**Background**

We are a small firm that builds cutting machines to order, each for one steel fabricator, about twelve a year. Our customers cut many identical parts or strips from heavy plate, and need a rail-mounted CNC oxy-fuel gantry plate cutting machine. It goes into an existing hall with hot work, spatter and dust, at 5 to 40 °C.

**Goals**

- Six torch stations that cut identical shapes side by side. Unused stations stay out of the way.
- Torches can work as close as 100 mm apart.
- Any torch reaches the full width of a 2,440 mm plate, and plates up to 12 m long.
- Plate from 6 to 150 mm thick, laid directly on the machine's table.
- Rapid moves of at least 10 m/min in both directions.
- Torch position within 1 mm of the programmed path.
- Each torch carries 5 kg of extra equipment.
- Torches are lit without a hand near the tip.

**Constraints**

- The bay is 5.5 m wide and 17 m long. Nothing may stand higher than 2.5 m, because the crane passes above.
- The floor is uneven concrete.
- The crane lifts 2 t, and the moving gantry must come off in one lift.
- Supply is 220 V single phase, with a rated input of 2,100 W.
- Two oxygen hoses and one propane hose, each 18 mm outside, and a 12 mm mains cable arrive from the building's festoon above the right end of the gantry.
- An emergency stop within reach at each end of the gantry ends all motion and shuts off all gas. Loss of power also shuts off the gas.
- Oxygen parts are cleaned to ISO 15001.

## Design

**What the plate asks for**

The heaviest case is a 150 mm plate: 150 × 7.85 = 1,178 kg/m², or 11.6 kN/m². On slats at 100 mm pitch that is 1.16 N/mm each. Four carriers stand 940 mm apart, so a 100 × 6 slat sees 128 N m, which is 13 MPa. Burnt down to half its height it sees 51 MPa. Slats are therefore plain flat bar, loose in slots, and thrown away when worn.

The carriers work harder. Under a slot only 57 mm of the 8 mm plate is left. With 11.9 N/mm on an inner carrier and sleepers every 800 mm, 0.1 × 11.9 × 800² would give 0.76 kN m and 176 MPa, against a yield of 235. That would hold a plate at rest, not one dropped from the crane. Crane landings are rarely soft, so the sleepers lie every 400 mm, at the price of more packing. The carriers' 200 mm overhang then governs, where 11.9 × 200² / 2 gives 0.24 kN m and 55 MPa: enough for a hard landing at twice the weight, though a real fall can still bend them.

**The track and the beam**

Twelve metres of plate plus the trucks' own length leads to five 3 m rails a side and 13.5 m of travel. The sole plates have levelling screws for the uneven floor and are then grouted. The rails stand 4,000 mm apart, which leaves room for the table between the trucks.

The torches hang well ahead of the beam, so twist matters more than sag. I take six stations at 20 kg each. Their 1.18 kN acts about 400 mm from the beam's middle. In a closed box 400 × 200 mm, with 10 mm plates and a 15 mm front web, the torsion constant is 2.0 × 10⁸ mm⁴, and the torches dip 0.02 mm at mid-span. The same plates as an open section have 1/375 of that, and the dip would be about 7 mm with warping neglected. The box wins. Its second moment is 84 × 10⁶ mm⁴, so the stations' sag at mid-span is 0.09 mm.

Welding pulls such a box out of line. The beam is stress-relieved and straightened, and only then are the guide seats and the cross rack's pad ground. The cabinet and gas box stand on a deck behind the beam and balance the torches in front, which keeps the centre of mass near the middle of the 920 mm wheelbase.

**Driving two rails without a fight**

One motor with a cross shaft is the simple layout. A 30 mm shaft 4 m long winds up 0.4 mm at the far pinion under 34 N m, and it can't square the gantry. I use a 400 W servo on each truck instead, geared electronically, and each side homes on its own cam.

Each drive gives 1.27 N m × 30 × 0.9 / 20 mm = 1.7 kN. A gantry of about 1.5 t, taken to 200 mm/s in 0.4 s, needs 0.75 kN from the pair plus rolling drag. At 3,000 rpm the speed is 209 mm/s.

Over 35 K the beam grows 1.7 mm. The right truck is therefore guided by four eccentric rollers on the rail's head, and the left floats on flat wheels. Its pinion must follow, so each drive sits on a swing plate. An 840 N spring at twice the pinion's lever presses the pinion into the rack with 1.7 kN, and the pinion can move 3 mm either way. At its weakest the spring still gives 1.3 kN, while the teeth part with 3.4 × tan 20° = 1.24 kN at peak drive force. That margin is thin, and peak force and a fully pressed spring together would put 4.0 kN on a reducer shaft rated for 3.2 kN radial. Before release the truck drives must be limited to their rated 1.7 kN. The parting force is then 0.6 kN and the shaft load at most 2.7 kN, both still to be tested.

**Six torches, one path**

A servo on every station would let each torch go its own way, but identical parts don't need that, and it would add five drives, reducers and cable sets. One master carriage is driven by the same servo and reducer as a truck, so one spare serves all three places. It pulls an endless steel band, 30 × 0.3 mm. The other five carriages grip the band with a clamp lever, or let go and are screwed down to the beam. An inductive sensor on each carriage stops the axis before it meets a parked neighbour on its left.

The closest pitch sets the station's width. The carriage is 80 mm wide, the hood 75 and the torch's valve body 68, so stations close up to 80 mm.

Each torch has a powered lifter: a ball screw of 5 mm lead, a gearmotor with a brake, and a size 15 rail with two blocks. One newton metre gives about 1 kN. The torch and its 5 kg, 7 kg in all, hang 220 mm ahead of the screw that bears them. With the blocks 70 mm apart, that puts 7 × 9.81 × 220 / 70 = 216 N on each. The stroke is 180 mm, and a rack on the torch trims it further by hand.

A torch that hits a tipped-up part must give way somewhere. The lap between arm and holder is meant to slip first, at an estimated 270 N on the tip, still to be tested.

**Gas, heat and stopping**

Eighteen separate hoses from the regulators would crowd the gas box. Three steel headers with eight outlets each stand on the deck instead, and three hoses a station cross to the lifters on two overhead tracks. The first valve in each supply is a normally closed shut-off without a bypass, and its regulator follows. A spark-lit pilot burner beside each torch throws its flame across to the tip. A sheet shield under the beam keeps the cut's heat off the box and guides.

One stop button is on the console at the right end and one is at the left end. Either takes the drives' torque off, drops two contactors in series, sets the servos' brakes and closes the gas valves.

**Making and building it**

At twelve a year no die or mould pays. Plates are laser-cut, bars and tubes sawn, covers bent, and round pieces turned. Blocks and short seats are milled, and the beam's long seats are ground. Rails, guides, screws, drives, torches and valves are bought.

The track is laid first, then the table, trucks and beam. The trucks are aligned and bolted, and the dowel holes are reamed through saddle and beam floor together. The stations go onto the guides, and the band is riveted beside the master, where its lap never meets a pulley. Festoon, enclosures and gas lines follow. For service, a drive swings clear once its preload nut is off, and each lifter's circuit board is reached through a hatch.

**Check against the brief**

- Six stations, unused ones aside: met. The five that can park take 400 mm at the left end.
- 100 mm spacing: met, 80 mm.
- Plate width: met for a plate laid within the 2,850 mm that all six torches share.
- Plate length: met, 13.5 m of travel over the table.
- 6 to 150 mm: the geometry is met. The tip moves from 13 to 193 mm above the slats, trim takes it lower, and the shield clears the thickest plate by 75 mm. Thick plate needs larger tips than the no. 2 fitted, so a set of them for all six torches must be added to the parts list, which lacks it. Gas flow to six of them is to be worked out and tested.
- 10 m/min: met, 12 m/min.
- 1 mm path error: to be tested. The cross rack keeps a small backlash, and the controller lets the trucks skew by 2 mm before it stops. That limit must be lowered to hold the 1 mm.
- 5 kg a torch: met with the clamp tight. With it eased, 7 kg on the 8.5 mm pinion radius makes 580 N mm. A drag spring of 104 N would give about 430 of friction, and the torch could drop on a hand. The spring therefore presses with 209 N: 860 N mm should hold the torch. The price is a stiffer knob, which takes 1.4 N m to raise it. The drag is to be tested with a greasy washer, and until then the operator must hold the torch.
- Lighting without a hand near the tip: met. The pilot's 100 mm flame spans the 82 mm to the tip.
- Bay: met, at 4,975 mm wide, 15.1 m long and 2,220 mm high.
- Uneven floor: met for the rails, by the levelling screws. The table has none, so its sleepers need packing where the floor is low.
- 5 to 40 °C: the beam's growth is met by the floating truck. The cabinet's cooling is to be worked out and tested.
- Spatter and dust: guards, scrapers and a filter fan are fitted. Whether they keep racks and guides clean isn't shown and needs a trial in the hall.
- 2 t lift: met on an estimate of 1.5 t, to be weighed.
- 2,100 W: to be tested. Servos, stations, the other 24 V gear with the gas valves and the servos' brakes, and the controller add up to 1.89 kW before losses. At 85% efficiency that would draw 2.2 kW, but it counts the trucks' servos at their full 0.8 kW. A rapid start takes 0.75 kN × 0.2 m/s = 0.15 kW from them, which makes the sum 1.24 kW, or 1.5 kW drawn. Rolling drag comes on top and is to be measured.
- Supply lines: met. Each is gripped at a mast on the right end.
- Stops and loss of power: the buttons are within reach, 1.05 m and 0.81 m above the floor. The gas shut-off is met in the circuit, to be proved on each machine. Without brakes the gantry would coast after a stop, so all three motors have spring-set ones that close when the torque goes off. They are rated for emergency stops at full speed and not just for holding. On the trucks, 1.3 N m × 30 / 20 mm gives 1.95 kN each, and the pair stops 1.5 t from 0.2 m/s in about 8 mm. The time they take to close comes on top, so how far each axis runs on is to be tested. The brakes make the motors 35 mm longer and take two more cores in their cables.
- ISO 15001: headers are pickled, phosphated and cleaned. Each machine is to be checked. For the bought valves, regulators, hoses and torches the cleaning isn't shown, so their orders must call for it.

Two points stay open. There is no height sensor at the tip, so a warped plate isn't followed; the buyer must be asked whether to add one. The three inductive switches of a station share one plug pattern and can be swapped by mistake, so their plugs must be keyed apart before release.

design.py (build123d, millimetres) builds the pieces and their assembly, and ends with product, the parts list, where each made piece names the folder of its shop programs. Its other words: bodies: what moves as one, the first standing still; joins: how the copies of a body hold; joints: a tree, each at 0 in the pose drawn; stops: copies that meet at the end of a range; couples: gears, screws, belts and cables; springs: their two ends; cables: drawn only; order: each copy with the way it comes from, and how far; show: about six seconds of the product at work; stands: false if it is held, hung or bolted down; mounted: what a wall, door or bench holds; carries: the load of its use; yearly: how many are made in a year; spec: the ratings, loads, sizes and flows of such a product; drives: what moves each axis; tools: tool points with their payload; tolerances: datums, sizes and fits that matter, by piece. Part 1 of 6:

FILE: design.py
"""Rail-mounted CNC oxy-fuel gantry plate cutter with six torch stations."""
import math

from build123d import *


# Heights are measured from the top of the rails, y from the middle of the trucks; u runs outward from a rail's centre line.

# ---- Track
SPAN = 4000
RAIL_H, RAIL_FOOT, RAIL_HEAD, RAIL_WEB, RAIL_TOE = 107, 92, 50, 11, 10  # light rail 24 kg/m, head ground
SOLE_W, SOLE_L, SOLE_T = 300, 150, 25
LEVEL_SCREWS, ANCHORS = [(-132, -1), (-132, 1), (120, 0)], [(-88, 1), (112, -1)]  # u, and which edge of the plate
RAIL_TOP = SOLE_T + RAIL_H
MODULE, PINION_TEETH, RACK_TEETH, BACKLASH = 2, 20, 239, 0.1
PITCH = math.pi * MODULE
RACK_L, RACK_W, RACK_FACE, RACK_Z = RACK_TEETH * PITCH, 50, 20, -46
RACK_HOLES = [-600, -300, 0, 300, 600]
BUTT_GAP = 0.4  # between rails and between racks
RAIL_L, RAIL_COUNT, TRACK_START = 2 * RACK_L, 5, -5830  # far end
TRACK_END = TRACK_START + RAIL_COUNT * RAIL_L
SOLE_YS = [TRACK_START + SOLE_L / 2, *(TRACK_START + (k + 0.5) * RACK_L for k in range(2 * RAIL_COUNT)), TRACK_END - SOLE_L / 2]
JOINT_YS, CLAMP_PITCH = [TRACK_START + k * RACK_L for k in range(1, 2 * RAIL_COUNT)], 90  # two clamps at each joint of racks or rails
RAIL_DOWELS, RAIL_DOWEL_D, RAIL_DOWEL_L = [(-15, -13), (15, -13)], 8, 40
STUD_U, TOE_U, CLIP_U, CLAMP_H, CLIP_H, JACK_Y, JACK_Z = -98, -41, 66, 27, 20, -22, 10
CLAMP_STEP = (-RAIL_FOOT / 2 - 6, RAIL_TOE + 3)
CLIP_HEEL = (80, 1.5)  # where it begins, and its height
STOP_HOLES, STOP_T, BUFFER_L, BUFFER_Z = [-14, -95], 25, 90, 140
CAM_U, CAM_TOP, CAM_YS = 144, -55, (80, 180)

# ---- Table and work
SLAT_L, SLAT_H, SLAT_T, SLAT_PITCH, TABLE_TOP = 3260, 100, 6, 100, RAIL_TOP + 85
BAY_L, BAYS, TABLE_START = 2800, 5, -4800
CARRIER_XS, CARRIER_T, CARRIER_H = [-1410, -470, 470, 1410], 8, 120
SLEEPER_YS, SLEEPER_L, SLEEPER_H = [400 * k - 1200 for k in range(7)], 3000, 60
PLATE_W, PLATE_L, PLATE_T, PLATE_AT = 2440, 6100, 12, (225, -1250)
REMNANT_L, REMNANT_AT = 2200, (300, -3620)

# ---- Trucks
TRUCK_W, TRUCK_L, TRUCK_LOW, TRUCK_TOP = 250, 1160, 45, 216
CHEEK_T, END_T, LID_T = 15, 20, 12
CHEEK_IN, CHEEK_OUT, CHEEK_END, CHEEK_TOP = TRUCK_W / 2 - CHEEK_T, TRUCK_W / 2, TRUCK_L / 2 - END_T, TRUCK_TOP - LID_T
RISER_NEAR, RISER_FOOT, RISER_HEAD, RISER_TOP = -460, 40, 240, 465
SADDLE_T, SADDLE_IN, SADDLE_OUT = 20, -220, 180
BEAM_BOLTS = [(u, y) for u in (-152, 152) for y in (-60, 35, 130, 225)]
BEAM_DOWELS = [(152, -12), (-152, 178)]
WHEEL_D, WHEEL_W, WHEEL_Y, AXLE_D = 160, 50, 460, 35
WHEEL_BEARING = (AXLE_D, 72, 17)  # 6207
KEEPER_T, KEEPER_Z, KEEPER_PITCH, KEEPER_FLAT = 6, 108, 44, 13
ROLLER_D, ROLLER_Y, ROLLER_PLATE_T, ROLLER_PLATE_END = 35, 620, 15, 660
ROLLER_U = (RAIL_HEAD + ROLLER_D) / 2
ROLLER_BORE, ROLLER_W, ROLLER_DROP, ROLLER_THROW, STRIKER_W, STRIKER_GAP = 15, 19, 33, 2, 50, 1
SCRAPER_T, SCRAPER_PITCH, SCRAPER_Z = 4, 40, TRUCK_LOW - ROLLER_PLATE_T / 2
NOSE_W, NOSE_H, NOSE_D, NOSE_T, NOSE_Z = 130, 120, 90, 3, 82
FLANGE = 32  # screwed flange of a cover
COVER_W, COVER_H, COVER_D, COVER_T, COVER_Z, COVER_SCREWS = 420, 410, 150, 2, 35, [75, 365]
GUARD_U, GUARD_T, GUARD_LOW, GUARD_SCREWS = -178, 3, -70, [(-85, -520), (-85, 520)]
TRAVEL = [TRACK_START + BUFFER_L + TRUCK_L / 2 + NOSE_D, TRACK_END - BUFFER_L - TRUCK_L / 2 - NOSE_D]

# ---- Servo drives: 60 mm frame, pilot 50, bolt circle 70
FRAME, PILOT, BOLT_CIRCLE, REDUCER_L, SERVO_L, SERVO_FLANGE, RATIO = 60, 50, 70, 115, 160, 8, 30
FACE_HOLES = [(BOLT_CIRCLE / 2 * math.cos(a), BOLT_CIRCLE / 2 * math.sin(a)) for a in (math.radians(45 + 90 * k) for k in range(4))]
SHAFT_D, KEY_W, PINION_FACE, PINION_DROP, MOUNT_T = 16, 5, 24, 14, 12
PINION_R = MODULE * PINION_TEETH / 2
DRIVE_U, DRIVE_Y, DRIVE_Z = RAIL_WEB / 2 + RACK_W - MODULE + PINION_R, -175, RACK_Z + PINION_FACE / 2 + PINION_DROP
PIVOT_U = DRIVE_U - PINION_R  # on the rack's pitch line, so that the drive's own force doesn't swing it
PIVOT_D, PIVOT_TOP, PIVOT_SCREWS, LEVER = 25, 110, [(-30, 65), (30, 65), (-30, 95), (30, 95)], 130
LUG_U, LUG_T, ROD_Z, SWING_OUT = 143, 12, 75, 6  # the lug floats so far either way, and the pinion half of that
SPRING_L, SPRING_FREE, SPRING_D, SPRING_WIRE, SPRING_COILS = 80, 106, 32, 5, 10  # 840 N: 1.3 to 2.1 kN at the pinion, whose teeth part with 1.24 kN at peak force
ROD_L = 160  # the preload nut starts on its thread while the spring is still free
PIVOT_RECESS, SHROUD_BORE, SHROUD_DEPTH, SHROUD_SCREW = 2, 48, 31, 38
SENSOR_Y, SENSOR_Z, SENSOR_SCREWS = 130, -25, [-15, 15]

# ---- Beam
BEAM_L, BEAM_NEAR, BEAM_FAR, BEAM_H, BEAM_T, FACE_T = 4600, -115, 285, 200, 10, 15
BEAM_LOW = RISER_TOP + SADDLE_T
BEAM_TOP = BEAM_LOW + BEAM_H
DIAPHRAGM_XS, DIAPHRAGM_T = [-1620, -1080, -300, 300, 1080, 1620], 8
GUIDE_L, GUIDE_ZS, GUIDE_PITCH = 3960, [525, 645], 60  # size 20 profile rails
GUIDE_HOLES = [GUIDE_PITCH * (k + 0.5) - GUIDE_L / 2 for k in range(GUIDE_L // GUIDE_PITCH)]
SEAT_W, SEAT_D = 22, 0.5  # each guide lies on a ground seat: the upper is set to its edge, the lower by running a carriage along
GUIDE_Y = BEAM_FAR - SEAT_D
HOIST_X, HOIST_Y, HOIST_T = 1850, -5, 16  # in line with the gantry's centre of mass
DUCT_L, DUCT_H, DUCT_T, DUCT_YS, DUCT_XS = 1000, 17, 1.5, (-105, -55), [1010 * k - 1390 for k in range(4)]
DUCT_SCREWS = [(x, DUCT_YS[1] + 12) for x in (-350, 350)]
DECK_L, DECK_NEAR, DECK_TOP, DECK_EDGE, DECK_T = 4200, -615, 565, 60, 4
STAND_X, BOX_BOLT_XS, BOX_BOLT_YS, DECK_SCREW_XS, DECK_SCREW_YS = 304, [1250, 1960], [-540, -400], [510, 905], [-300, -135]
DECK_SCREW_PITCH = 27  # the deck screws stand in pairs
BEARER_XS = [s * x for s in (-1, 1) for x in (STAND_X, *DECK_SCREW_XS, *BOX_BOLT_XS)]
SHIELD_L, SHIELD_W, SHIELD_Y, SHIELD_TOP, SHIELD_LIP = 1798, 680, 180, 340, 30  # from the cut it hides the beam's floor and the raceways of both guides
HANGER_X, HANGER_BOLT_X = 655, 620  # from the hangers' middle, which lies at HANGER_MID
HANGER_MID, HANGER_Y, HANGER_L, HANGER_YS = 780, 65, 430, [-115, 115]

# ---- Cross axis: on the far face
STATION_XS, TORCH_RAISE = [-1930, -1775, -1042, -404, 234, 872], [135, 66, 0, 0, 0, 0]
COUNT, PARKED, STATION_W, CROSS_TRAVEL = len(STATION_XS), 2, 80, 3250
CROSS_ENDS = [STATION_XS[0] + (COUNT - 1) * STATION_W + e for e in (0, CROSS_TRAVEL)]  # of the master, which is the last station
CROSS_TEETH, CROSS_RACK_W, CROSS_RACK_BACK, RACK_PAD_T = 531, 30, 275, 12
CROSS_HOLES, CROSS_HOLE_IN = [300 * k - 1500 for k in range(11)], 12
CROSS_MID, CROSS_PINION_Y = sum(CROSS_ENDS) / 2, CROSS_RACK_BACK - CROSS_RACK_W + MODULE - PINION_R
CROSS_RACK_Z = BEAM_TOP + RACK_PAD_T + RACK_FACE / 2
ARM_TOP = CROSS_RACK_Z + 3 + PINION_FACE / 2 + PINION_DROP
PULLEY_X, PULLEY_Y, PULLEY_D, PULLEY_BEARING, ECCENTRIC = 2060, 100, 120, (25, 52, 15), 4
TIGHT = 0.02  # the seat of an outer ring that turns is so much smaller than the ring: the middle of N7
PULLEY_GUARD, GUARD_REACH, PARK_Y = (150, 170, 72), 95, 205
BAND_W, BAND_T, BAND_Z = 30, 0.3, BEAM_TOP + 20
CLAMP_W, CLAMP_JAW, THROAT_Y, THROAT_Z, JAW_GAP, JAW_FLARE = 30, 15, -20, 16.5, 1, (5, 1.5)  # a slack clamp clears the band by the gap on either side
SHOE_D, SHOE_L, SHOE_GRIP, BAND_SCREW_L, BAND_BOLT_L = 20, 18, 8, 32, 35
BUMPER_L, CROSS_STOP_W, CROSS_SENSOR_Y, GAP_SENSOR_Z = 20, 30, 28, 135
CROSS_STOP_XS = [x + s * (STATION_W / 2 + BUMPER_L + CROSS_STOP_W / 2) for s, x in ((-1, STATION_XS[0]), (1, CROSS_ENDS[1]))]
GUIDE_20, GUIDE_15 = (20, 17.5, 44, 30, 77, 36, 32, 5), (15, 15, 34, 28, 62, 26, 26, 4)  # rail w, h; block w, top, length, holes along, across, thread
SKIM, SKIM_TOP = 1, 90  # the seat of a carriage's two blocks is milled after welding
CARRIAGE_Y, CARRIAGE_Z, CARRIAGE_D, CARRIAGE_WALL = GUIDE_Y + GUIDE_20[3] - SKIM, sum(GUIDE_ZS) / 2, 100, 6

# ---- Lifter, from the screw's axis at the foot of the column
LIFT_RANGE, LEAD = [-10, 170], 5
LIFTER_Z, COLUMN_W, COLUMN_H, COLUMN_BACK, COLUMN_FRONT, COLUMN_WALL = 435, 70, 505, -70, 50, 6
LIFTER_Y, COLUMN_IN = CARRIAGE_Y + CARRIAGE_D - COLUMN_BACK, COLUMN_BACK + COLUMN_WALL
COLUMN_BOLTS = [(s * 21, z) for s in (-1, 1) for z in (170, 280)]
FOOT_H, HEAD_H, END_SCREW_X, COVER_SCREW_X = 20, 17, 20, 22
END_ZS = [FOOT_H / 2, COLUMN_H - HEAD_H / 2]
FOOT_BEARING, HEAD_BEARING, END_BORE = (10, 26, 8), (12, 28, 12), 23
LIFT_RAIL_L, LIFT_RAIL_Z, LIFT_RAIL_HOLES, LIFT_BLOCK_ZS = 340, 240, [GUIDE_PITCH * (k - 2.5) for k in range(6)], [125, 195]
SWITCH_X, SWITCH_SPOT, OVERRUN = 23, 8, 3  # a block's steel body reaches the sensing spot so far before the hard stop
SWITCH_ZS = [round(z + end + s * (GUIDE_15[4] / 3 - OVERRUN) + SWITCH_SPOT) for z, end, s in zip(LIFT_BLOCK_ZS, LIFT_RANGE, (-1, 1))]
LIFT_STOP = (-15, LIFT_BLOCK_ZS[1] + GUIDE_15[4] / 2 + LIFT_RANGE[1] + 6.5)
SLIDE_Z, SHELF_H, SLIDE_FRONT, ARM_T, ARM_DROP_Y, ARM_SCREWS = FOOT_H - LIFT_RANGE[0], 40, 48, 20, 90, [10, 30]
SLOT_ZS, SHUTTER_W, SHUTTER_T, SHUTTER_PLAY = (FOOT_H - 3, SLIDE_Z + SHELF_H + LIFT_RANGE[1] + 3), 32, 1, 1
SLIDE_WALL, NUT_D, NUT_HOLES = 11, 28, [(a * 13.4, b * 13.4) for a in (-1, 1) for b in (-1, 1)]  # SFU1605, bolt circle 38
STOOL_W, STOOL_H, STOOL_BORE, MOTOR_HOLES = 56, 50, 24, [(a * 22, b * 22) for a in (-1, 1) for b in (-1, 1)]
HOOD_W, HOOD_D, HOOD_T, HOOD_TOP, CAP_T, LIFT_COVER_T, HOOD_PEG = 75, 150, 2, 712, 5, 1.5, (5.5, 10, 27.5)  # the spacer's bore, diameter and length
HOOD_FRONT = COLUMN_FRONT + LIFT_COVER_T + HOOD_T
HOOD_BACK, HATCH, HATCH_SCREWS = HOOD_FRONT - HOOD_D, (60, 140, 6.5), [-80, 80]
VALVE_H, VALVE_PORTS, VALVE_SCREWS, CAP_HOLE_Y = 60, [-18, 0, 18], [(-20, -55), (20, -55)], -80
PILOT_PORT, PILOT_TAIL = (VALVE_PORTS[0], 30, 14), 16
BOARD_W, BOARD_H, BOARD_T, BOARD_Z, BOARD_WALL, STANDOFF_L = 62, 130, 1.6, 100, -33, 8
BOARD_HOLES = [(a * 26, b * 60) for a in (-1, 1) for b in (-1, 1)]
BOARD_PLUGS = {"control": (0, 54), "valve": (-22, 41), "encoder": (-7.5, 41), "motor": (7.5, 41), "igniter": (22, 41), "low": (-14, -50), "high": (0, -50), "gap": (14, -50)}
BRACKET_SCREWS = [(-11, -56), (11, -56)]
LEAD_BUSH, HOOD_BUSH, CAP_BUSH, HOOD_HOLE_Z = 11, 11, 7, 170
LEAD_HOLE = (0, -51)  # the switch leads pass the head block here
CAP_LEAD = (BOARD_PLUGS["valve"][0], CAP_HOLE_Y)

# ---- Torch and holder, from the torch's axis
TORCH_Y, TIP_Z, HOLDER_Z, HOLDER_W, HOLDER_H, BARREL_D = LIFTER_Y + 220, 108, 355, 52, 50, 32
BARREL, CLAMP_Z, CLAMP_T, TIP_L, TIP_COLLAR = (72, 318), 74, 10, 52, 4
TRIM_TEETH, TRIM_RACK_TEETH, TRIM_RACK_Z, TRIM_RACK_OUT, TRIM_RACK_W = 17, 71, 205, 22, 8  # module 1
TRIM_Y, LAP_Y, LAP_SCREWS, PINCH_Y = 1 - TRIM_RACK_OUT - TRIM_TEETH / 2, -45, [(-64, -14), (-64, 14)], 33
TRIM_DEPTH, DRAG_T, CLIP_X, PINCH_SCREW_L = HOLDER_W / 2 + 7.5, 3, -32, 25
DRAG_POCKET, DRAG_D, DRAG_WIRE, DRAG_COILS, DRAG_L, DRAG_FREE = (15.5, 10), 14.5, 2, 4, 14, 24  # 209 N: 860 N mm of drag against 580 from the torch and its 5 kg
IGNITER_X, IGNITER_D, IGNITER_L, NOZZLE_D = 36, 12, 120, 10
PILOT_LINE_X = 39  # the igniter's hose and lead pass between two torches' valve bodies here
PILOT_AIM, NOZZLE_FLAT = 26, 4.5  # the nozzle's bore leans so far toward the tip, and a flat clocks it
STRAP_R, STRAP_EAR, STRAP_ARM, STRAP_SCREW_X = 22, (-30, 9), (44, 11), -24  # ear and arm: end, half width; both pass the next torch with the stations closed up
TORCH_INLETS, TORCH_TOP = [(-22, 0), (0, 0), (22, 0)], 455

# ---- Enclosures: width, height, depth, and the middle of the lower edge of the open face
SKIN, LIP, LIP_T = 2, 30, 5
EDGE_BREAK = 0.3  # on cut edges that a hand meets
CABINET, CABINET_AT = (1070, 697, 330), (-1487, -630, DECK_TOP)
GAS_BOX, GAS_BOX_AT = (884, 550, 250), (1613, -598, DECK_TOP)
CONSOLE, CONSOLE_AT = (480, 678, 200), (2335, 102, 825)
WINDOW = (120, 60)  # cable ways
DOOR_W, DOOR_H, DOOR_D, DOOR_T, DOOR_Z = 533, 672, 20, 1.5, 354
LATCH_X, LATCH_Z, HINGE_ZS = 64, 355, [130, 580]
CAM_T, CAM_RAMP, PANEL_T, RIM_W, SEAL_W, SEAL_H, SEAL_GAP = 4, 2.5, 4, 22, 8, 6, 4.5
VENT_X, VENTS = -243, [(482, 146, 141, 32), (294, 150, 115, 20)]  # height above the floor, width, height, corner
LOUVRES = [(-44, -20, 4, 28), (-28, 0, 28)]
PANEL_Y, PANEL_BOLTS = 305, [(a * 460, z) for a in (-1, 1) for z in (130, 610)]
AMPLIFIER_XS, AMPLIFIER_Z, DIN_ZS, DIN_X, DIN_L = [-380, -290, -200], 500, [520, 270], 155, 640
CABINET_WAYS, GAS_WAY, WAY_Z = [-290, 330], 170, 50
ENTRY, ENTRY_SCREWS = (160, 84, 10), [(a * 71, b * 22) for a in (-1, 1) for b in (-1, 1)]
SERVO_CABLES, LANE_CABLES = (8, 6), [5, 5, 5, 5, 5, 10, 5, 12, None, *[10] * COUNT, 4]  # diameters
SERVO_WAYS = [[(30 * k - 25 + 12 * socket, 0, d) for socket, d in enumerate(SERVO_CABLES)] for k in range(3)]  # x, z and diameter in the left entry
INPUT_WAYS = [(15 * k - 45, 17, 5) for k in range(5)]
LANE_WAYS = {n: (49 - 14 * (n % 8), 20 * (n // 8) - 16, d) for n, d in enumerate(LANE_CABLES) if d}  # in the right entry
ISOLATOR_AT, ISOLATOR_SCREWS = (170, 520), [(a * 24, b * 24) for a in (-1, 1) for b in (-1, 1)]  # in the left side
REGULATOR_XS, REGULATOR_Z, GAUGE_Z, INLET = [-200, 0, 200], 330, 440, (118, 457)
SHUT_OFF_XS, SHUT_OFF_Z, SHUT_OFF_TAIL, SHUT_OFF_SCREWS = [x + 115 for x in REGULATOR_XS], 315, (-26, 65), [-28, 28]
NAME_PLATE, RATING_T = (608, 245, 381), 1
PEDESTAL_AT, PEDESTAL_T, PEDESTAL_BOLTS = (2235, 190), 8, [(a * 45, b * 62) for a in (-1, 1) for b in (-1, 1)]
SHELF_Z = 598

# ---- Manifold
HEADER_D, HEADER_WALL, HEADER_L, HEADER_END, HEADER_Y, HEADER_ZS = 38, 10, 780, 70, -385, [958, 885, 816]
OUTLET_XS, SPARE_OUTLETS, OUTLET_TILTS, COCK_L = [96 * k - 336 for k in range(8)], [5, 7], [0, 140, 175], 88
G14, G12, PIPE_GRIP = (13.157, 1.337), (20.955, 1.814), 12  # G1/4 and G1/2: diameter, pitch
STAND_W, STAND_T, STAND_FOOT_T, STAND_BOLT_YS = 40, 15, 8, [-470, -340]
FORK_L, FORK_AT, FORK_ARM, FORK_BEND, FORK_TURN, ELBOW_TURN, NIPPLE_L = 85, 42, 35, 18, -35, 205, 22  # the turns set the valves one behind another
MASTER_L, MASTER_W, MASTER_TAILS, COIL_D, COIL_ZS = 50, 24, (80, 22), 40, (30, 64)  # a long union tail, and the short one of the cutting oxygen
INLET_GRIP, INLET_BORE, UNION_LIP, ARRESTOR_BODY, ARRESTOR_L, FERRULE_L = 9, 8, 12, 48, 100, 48

# ---- Festoon and masts
POST_X, POST_W, POST_TOP, POST_BOLT_ZS, TIE_W, TIE_Z = 980, 40, 2088, [600, 662], 30, 1460
EAR_W, EAR_T = 32, 10
TRACK_L, TRACK_W, TRACK_YS, TRACK_Z = 3470, 40, [-75, 245], 2000
TROLLEY_XS = [[-610, -535, -405, -237, -51, 284, 470], [-1511, -1443, -899, -384, 112, 695]]
TROLLEY_W, SADDLE_Z, SADDLE_R = 64, -128, 40
MAST_X, MAST_W, MAST_TOP, MAST_ARM, MAST_ARM_H = 2270, 60, 1835, (-180, 240), 50
MAST_BOLT_ZS, MAST_SLEEVE = [515, 655], (13, 20)
SUPPLY_LINES, COMB_SCREWS, COMB_D, COMB_T = [(-45, 18), (-120, 12), (50, 18), (100, 18)], [-155, 0, 135], 40, 20  # x from the mast and diameter: fuel, mains, two of oxygen
RELIEF_T, RELIEF_GRIP, RELIEF_LOW, RELIEF_TOP = 5, 1, -45, 200
GALLOWS_X, GALLOWS_W, GALLOWS_D, GALLOWS_TOP, GALLOWS_REACH = -2172, 40, 100, 1678, 240

UP, DOWN, RIGHT, LEFT, FAR, NEAR = (0, 0, 1), (0, 0, -1), (1, 0, 0), (-1, 0, 0), (0, 1, 0), (0, -1, 0)
AIM = {UP: (0, 0, 0), DOWN: (180, 0, 0), RIGHT: (0, 90, 0), LEFT: (0, -90, 0), FAR: (-90, 0, 0), NEAR: (90, 0, 0)}
CUT = Mode.SUBTRACT
S235, S355, C45, DC01, ALU = "mild steel S235", "structural steel S355", "steel C45", "steel DC01", "aluminium 6061-T6"
BLUE, PALE, GREY, DARK, RED = "#1f55b0 paint", "#dfe0d2 paint", "#9a9f98 paint", "#34322f paint", "#d0452a paint"


# ======== Features that many pieces share

def at(x=0, y=0, z=0, way=UP):
    """A place whose z axis points that way."""
    return Pos(x, y, z) * Rot(*AIM[way])


def block(x0, x1, y0, y1, z0, z1, mode=Mode.ADD):
    with Locations(((x0 + x1) / 2, (y0 + y1) / 2, (z0 + z1) / 2)):
        Box(abs(x1 - x0), abs(y1 - y0), abs(z1 - z0), mode=mode)


def bosses(d, length, way, points, mode=Mode.ADD):
    with Locations(*[at(*p, way) for p in points]):
        Cylinder(d / 2, length, align=(Align.CENTER, Align.CENTER, Align.MIN), mode=mode)


def holes(d, depth, way, points):
    bosses(d, depth, way, points, CUT)


def outline(points, plane=Plane.XY):
    """A sketch through corners (a, b) or rounded corners (a, b, radius)."""
    turn = sum(p[0] * q[1] - p[1] * q[0] for p, q in zip(points, [*points[1:], points[0]]))
    with BuildSketch(plane) as sketch:
        Polygon(*[p[:2] for p in points[::1 if turn > 0 else -1]], align=None)
        for a, b, radius in (p for p in points if len(p) > 2):
            fillet(sketch.vertices().sort_by_distance((a, b, 0))[0], radius)
    return sketch.sketch


def rectangle(a0, a1, b0, b1, radius=0, plane=Plane.XY):
    return outline([(a, b, radius)[:3 if radius else 2] for a, b in ((a0, b0), (a1, b0), (a1, b1), (a0, b1))], plane)


def front(y):
    """The plane at y, with x and z as its axes. It extrudes toward the viewer."""
    return Plane.XZ.offset(-y)


def side(x):
    return Plane.YZ.offset(x)


def level(z):
    return Plane.XY.offset(z)


def lathe(points, place=Location(), mode=Mode.ADD):
    """A body of revolution from (radius, z) corners, about the z axis of the place."""
    plane = Plane(place)
    revolve(outline(points, Plane(place * Plane.XZ.location)), Axis(plane.origin, plane.z_dir), mode=mode)


def hexagon(across, height, place=Location(), mode=Mode.ADD):
    with BuildSketch(Plane(place)) as sketch:
        RegularPolygon(across / 2, 6, major_radius=False)
    extrude(sketch.sketch, height, mode=mode)


def folded(points, t, plane):
    """The section of a sheet whose middle runs through square corners, bent to an inside radius of 1.25 t."""
    ways = [(Vector(*q) - Vector(*p)).normalized() for p, q in zip(points, points[1:])]
    sides = []
    for hand in (1, -1):
        run = []
        for p, a, b in zip(points, [ways[0], *ways], [*ways, ways[-1]]):
            turn = round(a.cross(b).Z)
            lean = a + b if turn else a
            corner = (p[0] - hand * lean.Y * t / 2, p[1] + hand * lean.X * t / 2)
            run.append((*corner, (1.25 if turn == hand else 2.25) * t) if turn else corner)
        sides += run[::hand]
    return outline(sides, plane)


def box_tube(w, h, wall, plane):
    with BuildSketch(plane) as sketch:
        RectangleRounded(w, h, 2 * wall)
        RectangleRounded(w - 2 * wall, h - 2 * wall, wall, mode=CUT)
    return sketch.sketch


def hat_cover(w, h, d, t):
    """A cover on the wall y = 0, standing out toward -y: two screwed flanges, two sides, the face and a folded top."""
    a = w / 2 - t / 2
    path = [(-w / 2 - FLANGE, -t / 2), (-a, -t / 2), (-a, t / 2 - d), (a, t / 2 - d), (a, -t / 2), (w / 2 + FLANGE, -t / 2)]
    extrude(folded(path, t, Plane.XY), h - 2.25 * t)
    extrude(folded([(t / 2 - d, h / 2), (t / 2 - d, h - t / 2), (-0.5, h - t / 2)], t, Plane.YZ), w / 2 - 2.25 * t, both=True)


def gear(module, teeth, backlash):
    """The outline of an involute spur gear, 20 degrees, with a tooth on +x."""
    r, pressure = module * teeth / 2, math.radians(20)
    base, root, tip = r * math.cos(pressure), r - 1.25 * module, r + module
    involute = lambda a: math.tan(a) - a
    half = lambda q: (math.pi * module / 2 - backlash) / (2 * r) + involute(pressure) - involute(math.acos(min(base / q, 1)))
    polar = lambda q, a: (q * math.cos(a), q * math.sin(a))
    radii = [base + (tip - base) * f for f in (0, 0.1, 0.3, 0.6, 1)]
    with BuildSketch() as sketch:
        with BuildLine():
            for k in range(teeth):
                a, step = 2 * math.pi * k / teeth, 2 * math.pi / teeth
                for hand in (-1, 1):
                    Line(polar(root, a + hand * half(base)), polar(base, a + hand * half(base)))
                    Spline(*[polar(q, a + hand * half(q)) for q in radii])
                ThreePointArc(polar(tip, a - half(tip)), polar(tip, a), polar(tip, a + half(tip)))
                ThreePointArc(polar(root, a + half(base)), polar(root, a + step / 2), polar(root, a + step - half(base)))
        make_face()
    return sketch.sketch


def rack_outline(module, teeth, width, plane=Plane.XY):
    """A rack with its back on the second axis and its tips at the width. Both ends lie in a gap."""
    p, slope = math.pi * module, math.tan(math.radians(20))
    end, root = teeth * p / 2 - BUTT_GAP / 2, width - 2.25 * module
    foot, land = p / 4 + 1.25 * module * slope, p / 4 - module * slope
    middles = [(k + 0.5 - teeth / 2) * p for k in range(teeth)]
    flanks = [c for m in middles for c in ((root, m - foot), (width, m - land), (width, m + land), (root, m + foot))]
    return outline([(0, end), (0, -end), (root, -end), *flanks, (root, end)], plane)


# ======== The parts list: each piece enters its material, its places and the body that carries each copy

PIECES, PLACES, BODIES, JOINS = {}, {}, {"track": []}, []
GANTRY = Pos(0, 0, RAIL_TOP)


def enter(name, entry, places, on):
    PIECES[name], PLACES[name] = entry, places
    bodies = [on] if isinstance(on, str) else on
    for k, copy in enumerate(every(name)):
        BODIES.setdefault(bodies[k * len(bodies) // len(places)], []).append(copy)


def made(name, material, finish, places, on="gantry", **more):
    enter(name, {"folder": name.lower().replace(" ", "_"), "material": material, "finish": finish, **more}, places, on)


def bought(name, what, places, on="gantry", **more):
    enter(name, {"bought": what, **more}, places, on)


def every(*names):
    return [f"{name}-{k + 1}" for name in names for k in range(len(PLACES[name]))]


def share(name, k, count):
    """The copies that belong to the k-th of so many equal sets."""
    size = len(PLACES[name]) // count
    return every(name)[k * size:(k + 1) * size]


def join(name, other, how, sets=1):
    """Joins each copy of a piece to each copy of the other within the same set."""
    JOINS.extend([a, b, how] for k in range(sets) for a in share(name, k, sets) for b in share(other, k, sets))


def within(frames, *places):
    return [frame * place for frame in frames for place in places]


def thread(d, start, way, length, male=False, pitch=None):
    coarse = {3: 0.5, 4: 0.7, 5: 0.8, 6: 1, 8: 1.25, 10: 1.5, 12: 1.75, 16: 2}
    return {"male": male, "d": d, "pitch": pitch or coarse[d], "from": list(start), "to": [s + w * length for s, w in zip(start, way)]}


# ======== Standard parts

# Screws and rods of the drives, rollers, pulleys and lifters take threadlocker, and pipe threads an oxygen-safe sealant
HEX = {4: (7, 2.8, 3.2), 5: (8, 3.5, 4.7), 6: (10, 4, 5.2), 8: (13, 5.3, 6.8), 10: (16, 6.4, 8.4), 12: (18, 7.5, 10.8), 16: (24, 10, 14.8)}  # flats, head, nut
CAP = {3: (5.5, 2.5), 4: (7, 3), 5: (8.5, 4), 6: (10, 5), 8: (13, 6), 10: (16, 8), 12: (18, 10), 16: (24, 14)}  # head, key
CLINCH_HOLE = 5.4  # for a clinch nut M4


def make_fastener(size):
    """A screw, nut, stud or dowel by its standard and size."""
    kind, numbers = size.split()
    d, length = [*map(int, numbers.lstrip("M").split("x")), 0][:2]
    r = d / 2
    shank = [(r, 0), (r, 0.5 - length), (r - 0.5, -length), (0, -length)]
    with BuildPart() as part:
        if kind == "ISO4762":
            lathe([*shank, (0, d), (CAP[d][0] / 2 - 0.1 * d, d), (CAP[d][0] / 2, 0.9 * d), (CAP[d][0] / 2, 0)])
            hexagon(CAP[d][1], d, Pos(0, 0, 0.45 * d), CUT)
        elif kind == "ISO7380":
            head = {4: 3.8, 5: 4.75, 6: 5.25, 8: 7}[d]
            lathe([*shank, (0, 0.55 * d), (0.42 * d, 0.55 * d), (head, 0.15 * d), (head, 0)])
            hexagon(0.62 * d, d, Pos(0, 0, 0.2 * d), CUT)
        elif kind == "ISO10642":
            lathe([(r, -0.62 * d), *shank[1:], (0, 0), (1.12 * d, 0)])
            hexagon(0.6 * d, d, Pos(0, 0, -0.4 * d), CUT)
        elif kind == "ISO4017":
            lathe([*shank, (0, 0)])
            hexagon(*HEX[d][:2])
        elif kind in ("ISO4032", "ISO7040"):
            hexagon(HEX[d][0], HEX[d][2])
            if kind == "ISO7040":
                bosses(0.9 * HEX[d][0], HEX[d][2] + 0.3 * d, UP, [(0, 0, 0)])
            holes(d, 2 * d, UP, [(0, 0, 0)])
        elif kind == "ISO2338":
            lathe([(0, 0), (0.8 * r, 0), (r, 0.2 * r), (r, length - 0.2 * r), (0.8 * r, length), (0, length)])
        elif kind == "ISO4026":
            lathe([*shank, (0, 0)])
            hexagon(d / 2, d, Pos(0, 0, -0.6 * d), CUT)
        elif kind == "CLINCH":
            lathe([(r, -0.9), (CLINCH_HOLE / 2, -0.9), (CLINCH_HOLE / 2, 0), (3.95, 0), (3.95, 2), (r, 2)])
        elif kind == "STANDOFF":
            lathe([(r, 0), (2.1, 0), (2.1, length), (r, length)])
        else:
            lathe([*shank, (0, 0)])
    return part.part


def make_ring(bore, outside, width):
    with BuildPart() as part:
        lathe([(bore / 2, 0), (outside / 2, 0), (outside / 2, width), (bore / 2, width)])
    return part.part


def make_inner_ring(bore, outside, width):
    return make_ring(bore, bore + 0.32 * (outside - bore), width)


def make_outer_ring(bore, outside, width):
    """The outer ring of a ball bearing, with its balls and seals."""
    inner, land = (bore + 0.32 * (outside - bore)) / 2 + 0.05, (outside - 0.3 * (outside - bore)) / 2
    with BuildPart() as part:
        lathe([(inner, 0.3), (land, 0.3), (land, 0), (outside / 2, 0), (outside / 2, width), (land, width), (land, width - 0.3), (inner, width - 0.3)])
    return part.part


# ======== Track

def rails(ys):
    """Frames on top of both rails, with x outward."""
    return [Pos(s * SPAN / 2, y, RAIL_TOP) * Rot(0, 0, 90 - 90 * s) for s in (-1, 1) for y in ys]


SOLES, JOINT_PLATES, CLAMPS = (within(rails(ys), Pos(0, 0, -RAIL_H)) for ys in (SOLE_YS, JOINT_YS, SOLE_YS + [y + s * CLAMP_PITCH / 2 for y in JOINT_YS for s in (-1, 1)]))
RAILS = rails([TRACK_START + (k + 0.5) * RAIL_L for k in range(RAIL_COUNT)])
RACKS = within(RAILS, *[Pos(RAIL_WEB / 2, s * RACK_L / 2, RACK_Z) for s in (-1, 1)])
RAIL_ENDS = [Pos(s * SPAN / 2, y, RAIL_TOP) * Rot(0, 0, a) for s in (-1, 1) for y, a in ((TRACK_START + BUTT_GAP / 2, 0), (TRACK_END - BUTT_GAP / 2, 180))]


def sole(clamp_ys):
    """Where the floor is low, three set screws raise it to level and it is grouted. It is anchored on both sides of the rail"""
    end = clamp_ys[-1] + SOLE_L / 2
    block(-SOLE_W / 2, SOLE_W / 2, -end, end, -SOLE_T, 0)
    chamfer(edges(), EDGE_BREAK)
    holes(16, SOLE_T, DOWN, [(STUD_U, y, 0) for y in clamp_ys])
    holes(12, SOLE_T, DOWN, [(CLIP_U, y, 0) for y in clamp_ys] + by_edges(LEVEL_SCREWS, 2 * end))
    holes(19, SOLE_T, DOWN, by_edges(ANCHORS, 2 * end))


def by_edges(spots, length):
    return [(u, edge * (length / 2 - 24), 0) for u, edge in spots]


def make_sole_plate():
    with BuildPart() as part:
        sole([0])
    return part.part


def make_joint_plate():
    with BuildPart() as part:
        sole([-CLAMP_PITCH / 2, CLAMP_PITCH / 2])
    return part.part


def make_rail():
    head, web, foot = RAIL_HEAD / 2, RAIL_WEB / 2, RAIL_FOOT / 2
    half = [(head - 2, 0), (head, -2), (head, -24), (web, -31, 4), (web, 19 - RAIL_H, 6), (32, RAIL_TOE - RAIL_H), (foot, RAIL_TOE - RAIL_H), (foot, -RAIL_H)]
    end = (RAIL_L - BUTT_GAP) / 2
    with BuildPart() as part:
        extrude(outline([*half, *[(-p[0], *p[1:]) for p in half[::-1]]], Plane.XZ), end, both=True)
        holes(9, RAIL_WEB, RIGHT, [(-web, s * RACK_L / 2 + y, RACK_Z) for s in (-1, 1) for y in RACK_HOLES])
        for s in (-1, 1):
            holes(10, 26, (0, -s, 0), [(0, s * end, z) for z in STOP_HOLES])
            holes(RAIL_DOWEL_D, RAIL_DOWEL_L / 2, (0, -s, 0), [(x, s * end, z) for x, z in RAIL_DOWELS])
    return part.part


def make_rack():
    with BuildPart() as part:
        extrude(rack_outline(MODULE, RACK_TEETH, RACK_W), RACK_FACE / 2, both=True)
        holes(8, 18, RIGHT, [(0, y, 0) for y in RACK_HOLES])
    return part.part


def make_rail_clamp():
    """Its toe screw holds the rail's foot down, and its jack screw pushes the rail into line."""
    step, under = CLAMP_STEP
    with BuildPart() as part:
        block(-125, -29, -35, 35, 0, CLAMP_H)
        block(step, 0, -35, 35, 0, under, CUT)
        holes(17.5, CLAMP_H, UP, [(STUD_U, 0, 0)])
        holes(12, CLAMP_H, UP, [(TOE_U, 0, 0)])
        holes(10, 125 + step, RIGHT, [(-125, JACK_Y, JACK_Z)])
        lathe([(0, -3.3), (5.5, 0), (5.5, 80), (0, 80)], at(-100, JACK_Y, JACK_Z, RIGHT), CUT)
    return part.part


def make_rail_clip():
    """It stands on its heel, so that its bolt nips the rail's foot, and is low enough to pass under the pinion"""
    with BuildPart() as part:
        block(34, 90, -25, 25, 0, CLIP_H)
        block(0, RAIL_FOOT / 2, -25, 25, 0, RAIL_TOE, CUT)
        block(0, CLIP_HEEL[0], -25, 25, 0, CLIP_HEEL[1], CUT)
        holes(14.5, CLIP_H, UP, [(CLIP_U, 0, 0)])
    return part.part


def make_end_stop():
    """Screwed to the end of the rail"""
    with BuildPart() as part:
        extrude(outline([(-45, -RAIL_H), (45, -RAIL_H), (45, BUFFER_Z + 40, 20), (-45, BUFFER_Z + 40, 20)], Plane.XZ), STOP_T)
        holes(11, STOP_T, NEAR, [(0, 0, z) for z in STOP_HOLES])
        holes(12, STOP_T, NEAR, [(0, 0, BUFFER_Z)])
    return part.part


def make_buffer():
    reach = BUFFER_L - BUTT_GAP / 2
    with BuildPart() as part:
        lathe([(0, -18), (6, -18), (6, 0), (36, 0), (36, 6), (28, reach, 8), (0, reach)])
    return part.part


def make_limit_cam():
    """Each truck's sensor finds one 40 before the buffer, at either end. Each side homes on its own, which squares the gantry"""
    top = RAIL_H + CAM_TOP
    with BuildPart() as part:
        extrude(outline([(-45, 0), (45, 0), (CAM_YS[1], top - 20), (CAM_YS[1], top), (CAM_YS[0], top), (-45, 20)], Plane.YZ), 4, both=True)
    return part.part


made("Sole plate", S235, DARK, SOLES, "track", threads=[thread(16, (STUD_U, 0, 0), DOWN, SOLE_T)])
made("Joint plate", S235, DARK, JOINT_PLATES, "track", threads=[thread(16, (STUD_U, s * CLAMP_PITCH / 2, 0), DOWN, SOLE_T) for s in (-1, 1)])
bought("Levelling screw", f"ISO4026 M12x{SOLE_T}", [plate * Pos(*p) for plates, length in ((SOLES, SOLE_L), (JOINT_PLATES, SOLE_L + CLAMP_PITCH)) for plate in plates for p in by_edges(LEVEL_SCREWS, length)],
       "track", finish="blackened steel")
# The rails come ground and drilled from a rail supplier
bought("Rail", "light rail 24 kg/m, 3 m, head ground, drilled for rack, ends reamed for dowels", RAILS, "track", material=C45, finish="#776f5e paint", grams=77500,
       threads=[thread(10, (0, s * (RAIL_L - BUTT_GAP) / 2, z), (0, -s, 0), 26) for s in (-1, 1) for z in STOP_HOLES])
bought("Rail dowel", f"ISO2338 {RAIL_DOWEL_D}x{RAIL_DOWEL_L}", within(rails(JOINT_YS[1::2]), *[at(x, -RAIL_DOWEL_L / 2, z, FAR) for x, z in RAIL_DOWELS]), "track")
made("Rack", C45, "steel", RACKS, "track")
bought("Rack screw", "ISO4762 M8x25", within(RACKS, *[at(-RAIL_WEB, y, 0, LEFT) for y in RACK_HOLES]), "track", finish="blackened steel")
made("Rail clamp", S235, "blackened steel", CLAMPS, "track")
bought("Clamp stud", "ROD M16x90", within(CLAMPS, Pos(STUD_U, 0, 70)), "track", finish="blackened steel")
bought("Clamp nut", "ISO4032 M16", within(CLAMPS, Pos(STUD_U, 0, CLAMP_H)), "track", finish="blackened steel")
bought("Toe screw", "ISO4017 M12x30", within(CLAMPS, Pos(TOE_U, 0, RAIL_TOE + 30)), "track", finish="blackened steel")
bought("Jack screw", "ISO4017 M10x120", within(CLAMPS, at(-RAIL_FOOT / 2 - 120, JACK_Y, JACK_Z, LEFT)), "track", finish="blackened steel")
made("Rail clip", S235, "blackened steel", CLAMPS, "track")
bought("Clip bolt", "ISO4017 M12x40", within(CLAMPS, Pos(CLIP_U, 0, CLIP_H)), "track", finish="blackened steel")
made("End stop", S235, DARK, RAIL_ENDS, "track")
bought("End stop screw", "ISO4762 M10x45", within(RAIL_ENDS, *[at(0, -STOP_T, z, NEAR) for z in STOP_HOLES]), "track")
bought("Buffer", "rubber buffer 72 x 90 with M12 stud", within(RAIL_ENDS, at(0, 0, BUFFER_Z, FAR)), "track", material="rubber NR", finish="black rubber", grams=420,
       threads=[thread(12, (0, 0, 0), DOWN, 18, True)])
CAM_SOLES = [first + k for first in (0, len(SOLE_YS)) for k in (1, len(SOLE_YS) - 2)]
made("Limit cam", S235, DARK, [Pos((SOLES[k] * Pos(CAM_U, 0, 0)).position) for k in CAM_SOLES], "track")
JOINS += [[f"Limit cam-{n + 1}", f"Sole plate-{k + 1}", "weld"] for n, k in enumerate(CAM_SOLES)]
JOINS += [[dowel, f"Rail-{k + k // (RAIL_COUNT - 1) + 1}", "press"] for k in range(len(RAILS) - 2) for dowel in share("Rail dowel", k, len(RAILS) - 2)]


# ======== Table

BAY_FRAMES = [Pos(0, TABLE_START + (k + 0.5) * BAY_L, 0) for k in range(BAYS)]
SLAT_YS = [(k + 0.5) * SLAT_PITCH - BAY_L / 2 for k in range(BAY_L // SLAT_PITCH)]


def make_sleeper():
    with BuildPart() as part:
        extrude(box_tube(SLEEPER_H, SLEEPER_H, 4, Plane.YZ), SLEEPER_L / 2, both=True)
    return part.part


def make_slat_carrier():
    floor, half = TABLE_TOP - SLAT_H - SLEEPER_H, SLAT_T / 2 + 0.5
    slots = [c for y in SLAT_YS for c in ((y - half, CARRIER_H), (y - half, floor), (y + half, floor), (y + half, CARRIER_H))]
    with BuildPart() as part:
        extrude(outline([(BAY_L / 2, CARRIER_H), (BAY_L / 2, 0), (-BAY_L / 2, 0), (-BAY_L / 2, CARRIER_H), *slots], Plane.YZ), CARRIER_T / 2, both=True)
    return part.part


def make_slat():
    with BuildPart() as part:
        block(-SLAT_L / 2, SLAT_L / 2, -SLAT_T / 2, SLAT_T / 2, -SLAT_H, 0)
    return part.part


def make_work_plate():
    with BuildPart() as part:
        block(-PLATE_W / 2, PLATE_W / 2, 0, PLATE_L, 0, PLATE_T)
    return part.part


def make_remnant():
    """What is left of a plate after two rows of parts have been cut out."""
    with BuildPart() as part:
        block(-PLATE_W / 2 + 15, PLATE_W / 2 - 15, 0, REMNANT_L, 0, PLATE_T)
        for first, count, pitch, y0, y1 in ((-1115, 6, 383, 40, 1060), (-1180, 5, 473, 1100, REMNANT_L - 50)):
            for k in range(count):
                block(first + k * pitch + 9, first + (k + 1) * pitch - 9, y0, y1, 0, PLATE_T, CUT)
    return part.part


made("Sleeper", S235, DARK, within(BAY_FRAMES, *[Pos(0, y, SLEEPER_H / 2) for y in SLEEPER_YS]), "track")
made("Slat carrier", S235, DARK, within(BAY_FRAMES, *[Pos(x, 0, SLEEPER_H) for x in CARRIER_XS]), "track")
made("Slat", S235, "black steel", within(BAY_FRAMES, *[Pos(0, y, TABLE_TOP) for y in SLAT_YS]), "track")
bought("Work plate", "steel plate 12 x 2440 x 6100", [Pos(*PLATE_AT, TABLE_TOP)], "track", material=S235, finish="#a98a5c paint", prop=True)
bought("Remnant", "steel plate 12, skeleton left after cutting", [Pos(*REMNANT_AT, TABLE_TOP)], "track", material=S235, finish="#8f8c82 paint", prop=True)
join("Slat carrier", "Sleeper", "weld", BAYS)
join("Slat", "Slat carrier", "rests", BAYS)
JOINS += [[work, slat, "rests"] for work, y, length in (("Work plate-1", PLATE_AT[1], PLATE_L), ("Remnant-1", REMNANT_AT[1], REMNANT_L))
          for slat, place in zip(every("Slat"), PLACES["Slat"]) if y < place.position.Y < y + length]


# ======== Trucks

def trucks(*spots):
    """Places (u, y, z, way) on the left truck, then on the right; RIGHT stands for outward."""
    return [GANTRY * at(s * (SPAN / 2 + u), y, z, (s * way[0], *way[1:])) for s in (-1, 1) for u, y, z, way in ((*p, UP)[:4] for p in spots)]


def truck_plates(z):
    """Places of a level plate that is turned over for the left truck."""
    return [GANTRY * Pos(s * SPAN / 2, 0, z) * Rot(0, 90 - 90 * s, 0) for s in (-1, 1)]


SIDES = ["left", "right"]
TRUCKS = trucks((0, 0, 0))
TRUCK_ENDS = within(TRUCKS, Rot(0, 0, 0), Rot(0, 0, 180))
AXLES = [Pos(s * SPAN / 2, y, RAIL_TOP + WHEEL_D / 2) * Rot(0, 0, 90 - 90 * s) for s in (-1, 1) for y in (-WHEEL_Y, WHEEL_Y)]
HUBS = within(AXLES, at(way=RIGHT))
WHEELS = [f"wheel {k + 1}" for k in range(len(AXLES))]
ROLLER_SEATS = within(TRUCK_ENDS[2:], *[Pos(s * ROLLER_U, -ROLLER_Y, TRUCK_LOW - ROLLER_PLATE_T) for s in (-1, 1)])
ROLLERS = [f"side roller {k + 1}" for k in range(len(ROLLER_SEATS))]
NOSE_HOLES = [(s * (NOSE_W / 2 + FLANGE - 12), NOSE_H / 2) for s in (-1, 1)]
COVER_HOLES = [(s * (COVER_W / 2 + FLANGE - 12), z) for s in (-1, 1) for z in COVER_SCREWS]
SLOPE = math.atan2(RISER_TOP - CHEEK_TOP, RISER_HEAD - RISER_FOOT)


def cheek():
    near = RISER_NEAR + LID_T
    corners = [(-CHEEK_END, TRUCK_LOW), (CHEEK_END, TRUCK_LOW), (CHEEK_END, CHEEK_TOP), (RISER_FOOT, CHEEK_TOP), (RISER_HEAD, RISER_TOP),
               (near, RISER_TOP), (near, CHEEK_TOP), (-CHEEK_END, CHEEK_TOP)]
    extrude(outline(corners, Plane.YZ), CHEEK_T / 2, both=True)
    holes(AXLE_D, CHEEK_T, RIGHT, [(-CHEEK_T / 2, s * WHEEL_Y, WHEEL_D / 2) for s in (-1, 1)])


def make_inner_cheek():
    with BuildPart() as part:
        cheek()
    return part.part


def make_outer_cheek():
    x = -CHEEK_T / 2
    with BuildPart() as part:
        cheek()
        extrude(rectangle(DRIVE_Y - 90, DRIVE_Y + 90, 140, 400, 25, Plane.YZ), CHEEK_T, both=True, mode=CUT)  # service window
        holes(8, CHEEK_T, RIGHT, [(x, s * WHEEL_Y + e * KEEPER_PITCH / 2, KEEPER_Z) for s in (-1, 1) for e in (-1, 1)])
        holes(6, CHEEK_T, RIGHT, [(x, DRIVE_Y + y, COVER_Z + z) for y, z in COVER_HOLES] + [(x, SENSOR_Y + y, ROD_Z) for y in SENSOR_SCREWS])
        # Drilled for a drive of either hand.
        holes(10, CHEEK_T, RIGHT, [(x, DRIVE_Y + s * LEVER, ROD_Z) for s in (-1, 1)])
        holes(11, CHEEK_T, RIGHT, [(x, DRIVE_Y + s * LEVER + y, z) for s in (-1, 1) for y, z in PIVOT_SCREWS])
    return part.part


def make_truck_end():
    with BuildPart() as part:
        block(-CHEEK_OUT, CHEEK_OUT, 0, END_T, TRUCK_LOW, CHEEK_TOP)
        holes(8, END_T, FAR, [(u, 0, NOSE_Z + z) for u, z in NOSE_HOLES])
    return part.part


def truck_lid(y0, y1, screw):
    block(-CHEEK_OUT, CHEEK_OUT, y0, y1, -LID_T / 2, LID_T / 2)
    holes(8, LID_T, UP, [(*screw, -LID_T / 2)])


def make_short_lid():
    with BuildPart() as part:
        truck_lid(-TRUCK_L / 2, RISER_NEAR, GUARD_SCREWS[0])
    return part.part


def make_long_lid():
    with BuildPart() as part:
        truck_lid(RISER_FOOT + 10, TRUCK_L / 2, GUARD_SCREWS[1])
    return part.part


def make_riser_face():
    with BuildPart() as part:
        block(-CHEEK_OUT, CHEEK_OUT, 0, LID_T, 0, RISER_TOP - CHEEK_TOP)
    return part.part


def make_riser_slope():
    with BuildPart() as part:
        block(-CHEEK_IN, CHEEK_IN, 5, 315, 0, LID_T)
    return part.part


def make_lifting_lug():
    with BuildPart() as part:
        extrude(outline([(0, 0), (-15, 0), (-55, 70, 20), (-55, 110, 15), (0, 110)], Plane.XZ), LID_T / 2, both=True)
        holes(22, LID_T, FAR, [(-30, -LID_T / 2, 82)])
    return part.part

def make_saddle():
    with BuildPart() as part:
        extrude(rectangle(SADDLE_IN, SADDLE_OUT, RISER_NEAR - 15, BEAM_FAR, 10), SADDLE_T / 2, both=True)
        holes(17.5, SADDLE_T, UP, [(*p, -SADDLE_T / 2) for p in BEAM_BOLTS])
        holes(12, SADDLE_T, UP, [(*p, -SADDLE_T / 2) for p in BEAM_DOWELS])
    return part.part


def make_roller_plate():
    with BuildPart() as part:
        extrude(outline([(-CHEEK_OUT, -CHEEK_END), (-CHEEK_OUT, -ROLLER_PLATE_END, 10), (CHEEK_OUT, -ROLLER_PLATE_END, 10), (CHEEK_OUT, -CHEEK_END)]), ROLLER_PLATE_T)
        holes(12.5, ROLLER_PLATE_T, UP, [(s * ROLLER_U, ROLLER_THROW - ROLLER_Y, 0) for s in (-1, 1)])
        holes(6, 15, FAR, [(s * SCRAPER_PITCH / 2, -ROLLER_PLATE_END, ROLLER_PLATE_T / 2) for s in (-1, 1)])
    return part.part


def make_wheel():
    r, half, ring, width = WHEEL_D / 2, WHEEL_W / 2, WHEEL_BEARING[1] / 2, WHEEL_BEARING[2]
    seat = ring - TIGHT / 2
    with BuildPart() as part:  # seat for two 6207, groove for DIN 472 72
        lathe([(ring - 4, -half), (r - 2, -half), (r, 2 - half), (r, half - 2), (r - 2, half), (seat + 1, half), (seat, half - 1),
               (seat, width + 2.65), (ring + 1.5, width + 2.65), (ring + 1.5, width), (seat, width), (seat, -width), (ring - 4, -width)])
    return part.part


def make_circlip():
    with BuildPart() as part:
        lathe([(32, 0), (37.5, 0), (37.5, 2.5), (32, 2.5)])
        block(-7, 7, 25, 40, 0, 2.5, CUT)
    return part.part


def make_axle():
    r, end = AXLE_D / 2 - 0.01, CHEEK_OUT + 14
    with BuildPart() as part:
        lathe([(0, -CHEEK_OUT), (r - 1, -CHEEK_OUT), (r, 1 - CHEEK_OUT), (r, end - 1), (r - 1, end), (0, end)])
        block(-r, -KEEPER_FLAT, -r, r, CHEEK_OUT - 0.1, CHEEK_OUT + KEEPER_T + 0.1, CUT)
    return part.part


def make_axle_sleeve():
    return make_ring(AXLE_D + 1, 45, CHEEK_IN - WHEEL_BEARING[2] - 0.3)


def make_keeper():
    z = KEEPER_Z - WHEEL_D / 2
    with BuildPart() as part:
        extrude(rectangle(-35, 35, KEEPER_FLAT, z + 14, 3, Plane.YZ), KEEPER_T)
        holes(9, KEEPER_T, RIGHT, [(0, s * KEEPER_PITCH / 2, z) for s in (-1, 1)])
    return part.part


def make_roller_post():
    """Its bolt hole lies off centre: turning the post sets the roller to the rail"""
    r, end = ROLLER_BORE / 2 - 0.01, 0.3 - ROLLER_DROP - ROLLER_W
    with BuildPart() as part:
        lathe([(0, 0), (14, 0), (14, 1 - ROLLER_DROP), (13, -ROLLER_DROP), (r, -ROLLER_DROP), (r, end + 0.5), (r - 0.5, end), (0, end)])
        holes(12, 21, DOWN, [(0, ROLLER_THROW, 0)])
        holes(5, 13, UP, [(0, 0, end)])
        holes(5.5, 28, FAR, [(0, -14, -28)])  # for a tommy bar
    return part.part


def make_scraper():
    with BuildPart() as part:
        extrude(rectangle(-38, 38, 0.3, TRUCK_LOW + 6, 2, Plane.XZ), SCRAPER_T)
        with BuildSketch(Plane.XZ):
            with Locations(*[(s * SCRAPER_PITCH / 2, SCRAPER_Z + 1.5) for s in (-1, 1)]):
                SlotOverall(11, 6.6, rotation=90)
        extrude(amount=SCRAPER_T, mode=CUT)
    return part.part


def make_striker():
    """Backs the nose, and leads the buffer's force into the truck"""
    with BuildPart() as part:
        block(-STRIKER_W / 2, STRIKER_W / 2, NOSE_T + STRIKER_GAP - NOSE_D, 0, -STRIKER_W / 2, STRIKER_W / 2)
    return part.part


def make_nose():
    with BuildPart() as part:
        hat_cover(NOSE_W, NOSE_H, NOSE_D, NOSE_T)
        holes(9, NOSE_T, NEAR, [(u, 0, z) for u, z in NOSE_HOLES])
    return part.part


def make_drive_cover():
    with BuildPart() as part:
        hat_cover(COVER_W, COVER_H, COVER_D, COVER_T)
        holes(6.6, COVER_T, NEAR, [(u, 0, z) for u, z in COVER_HOLES])
        for s in (-1, 1):  # cable ways
            extrude(rectangle(-85, -14, COVER_H - 100, COVER_H - 14, 8, side(s * (COVER_W - COVER_T) / 2)), COVER_T, both=True, mode=CUT)
    return part.part


def make_spatter_guard():
    top, end = TRUCK_TOP + GUARD_T / 2, TRUCK_L / 2 - 10
    with BuildPart() as part:
        extrude(folded([(GUARD_U, GUARD_LOW), (GUARD_U, top), (-65, top)], GUARD_T, Plane.XZ), end, both=True)
        extrude(rectangle(-CHEEK_OUT - 2, 0, RISER_NEAR - 15, 15 - RISER_NEAR, 5, level(top)), GUARD_T, both=True, mode=CUT)
        holes(9, GUARD_T, UP, [(*p, TRUCK_TOP) for p in GUARD_SCREWS])
    return part.part
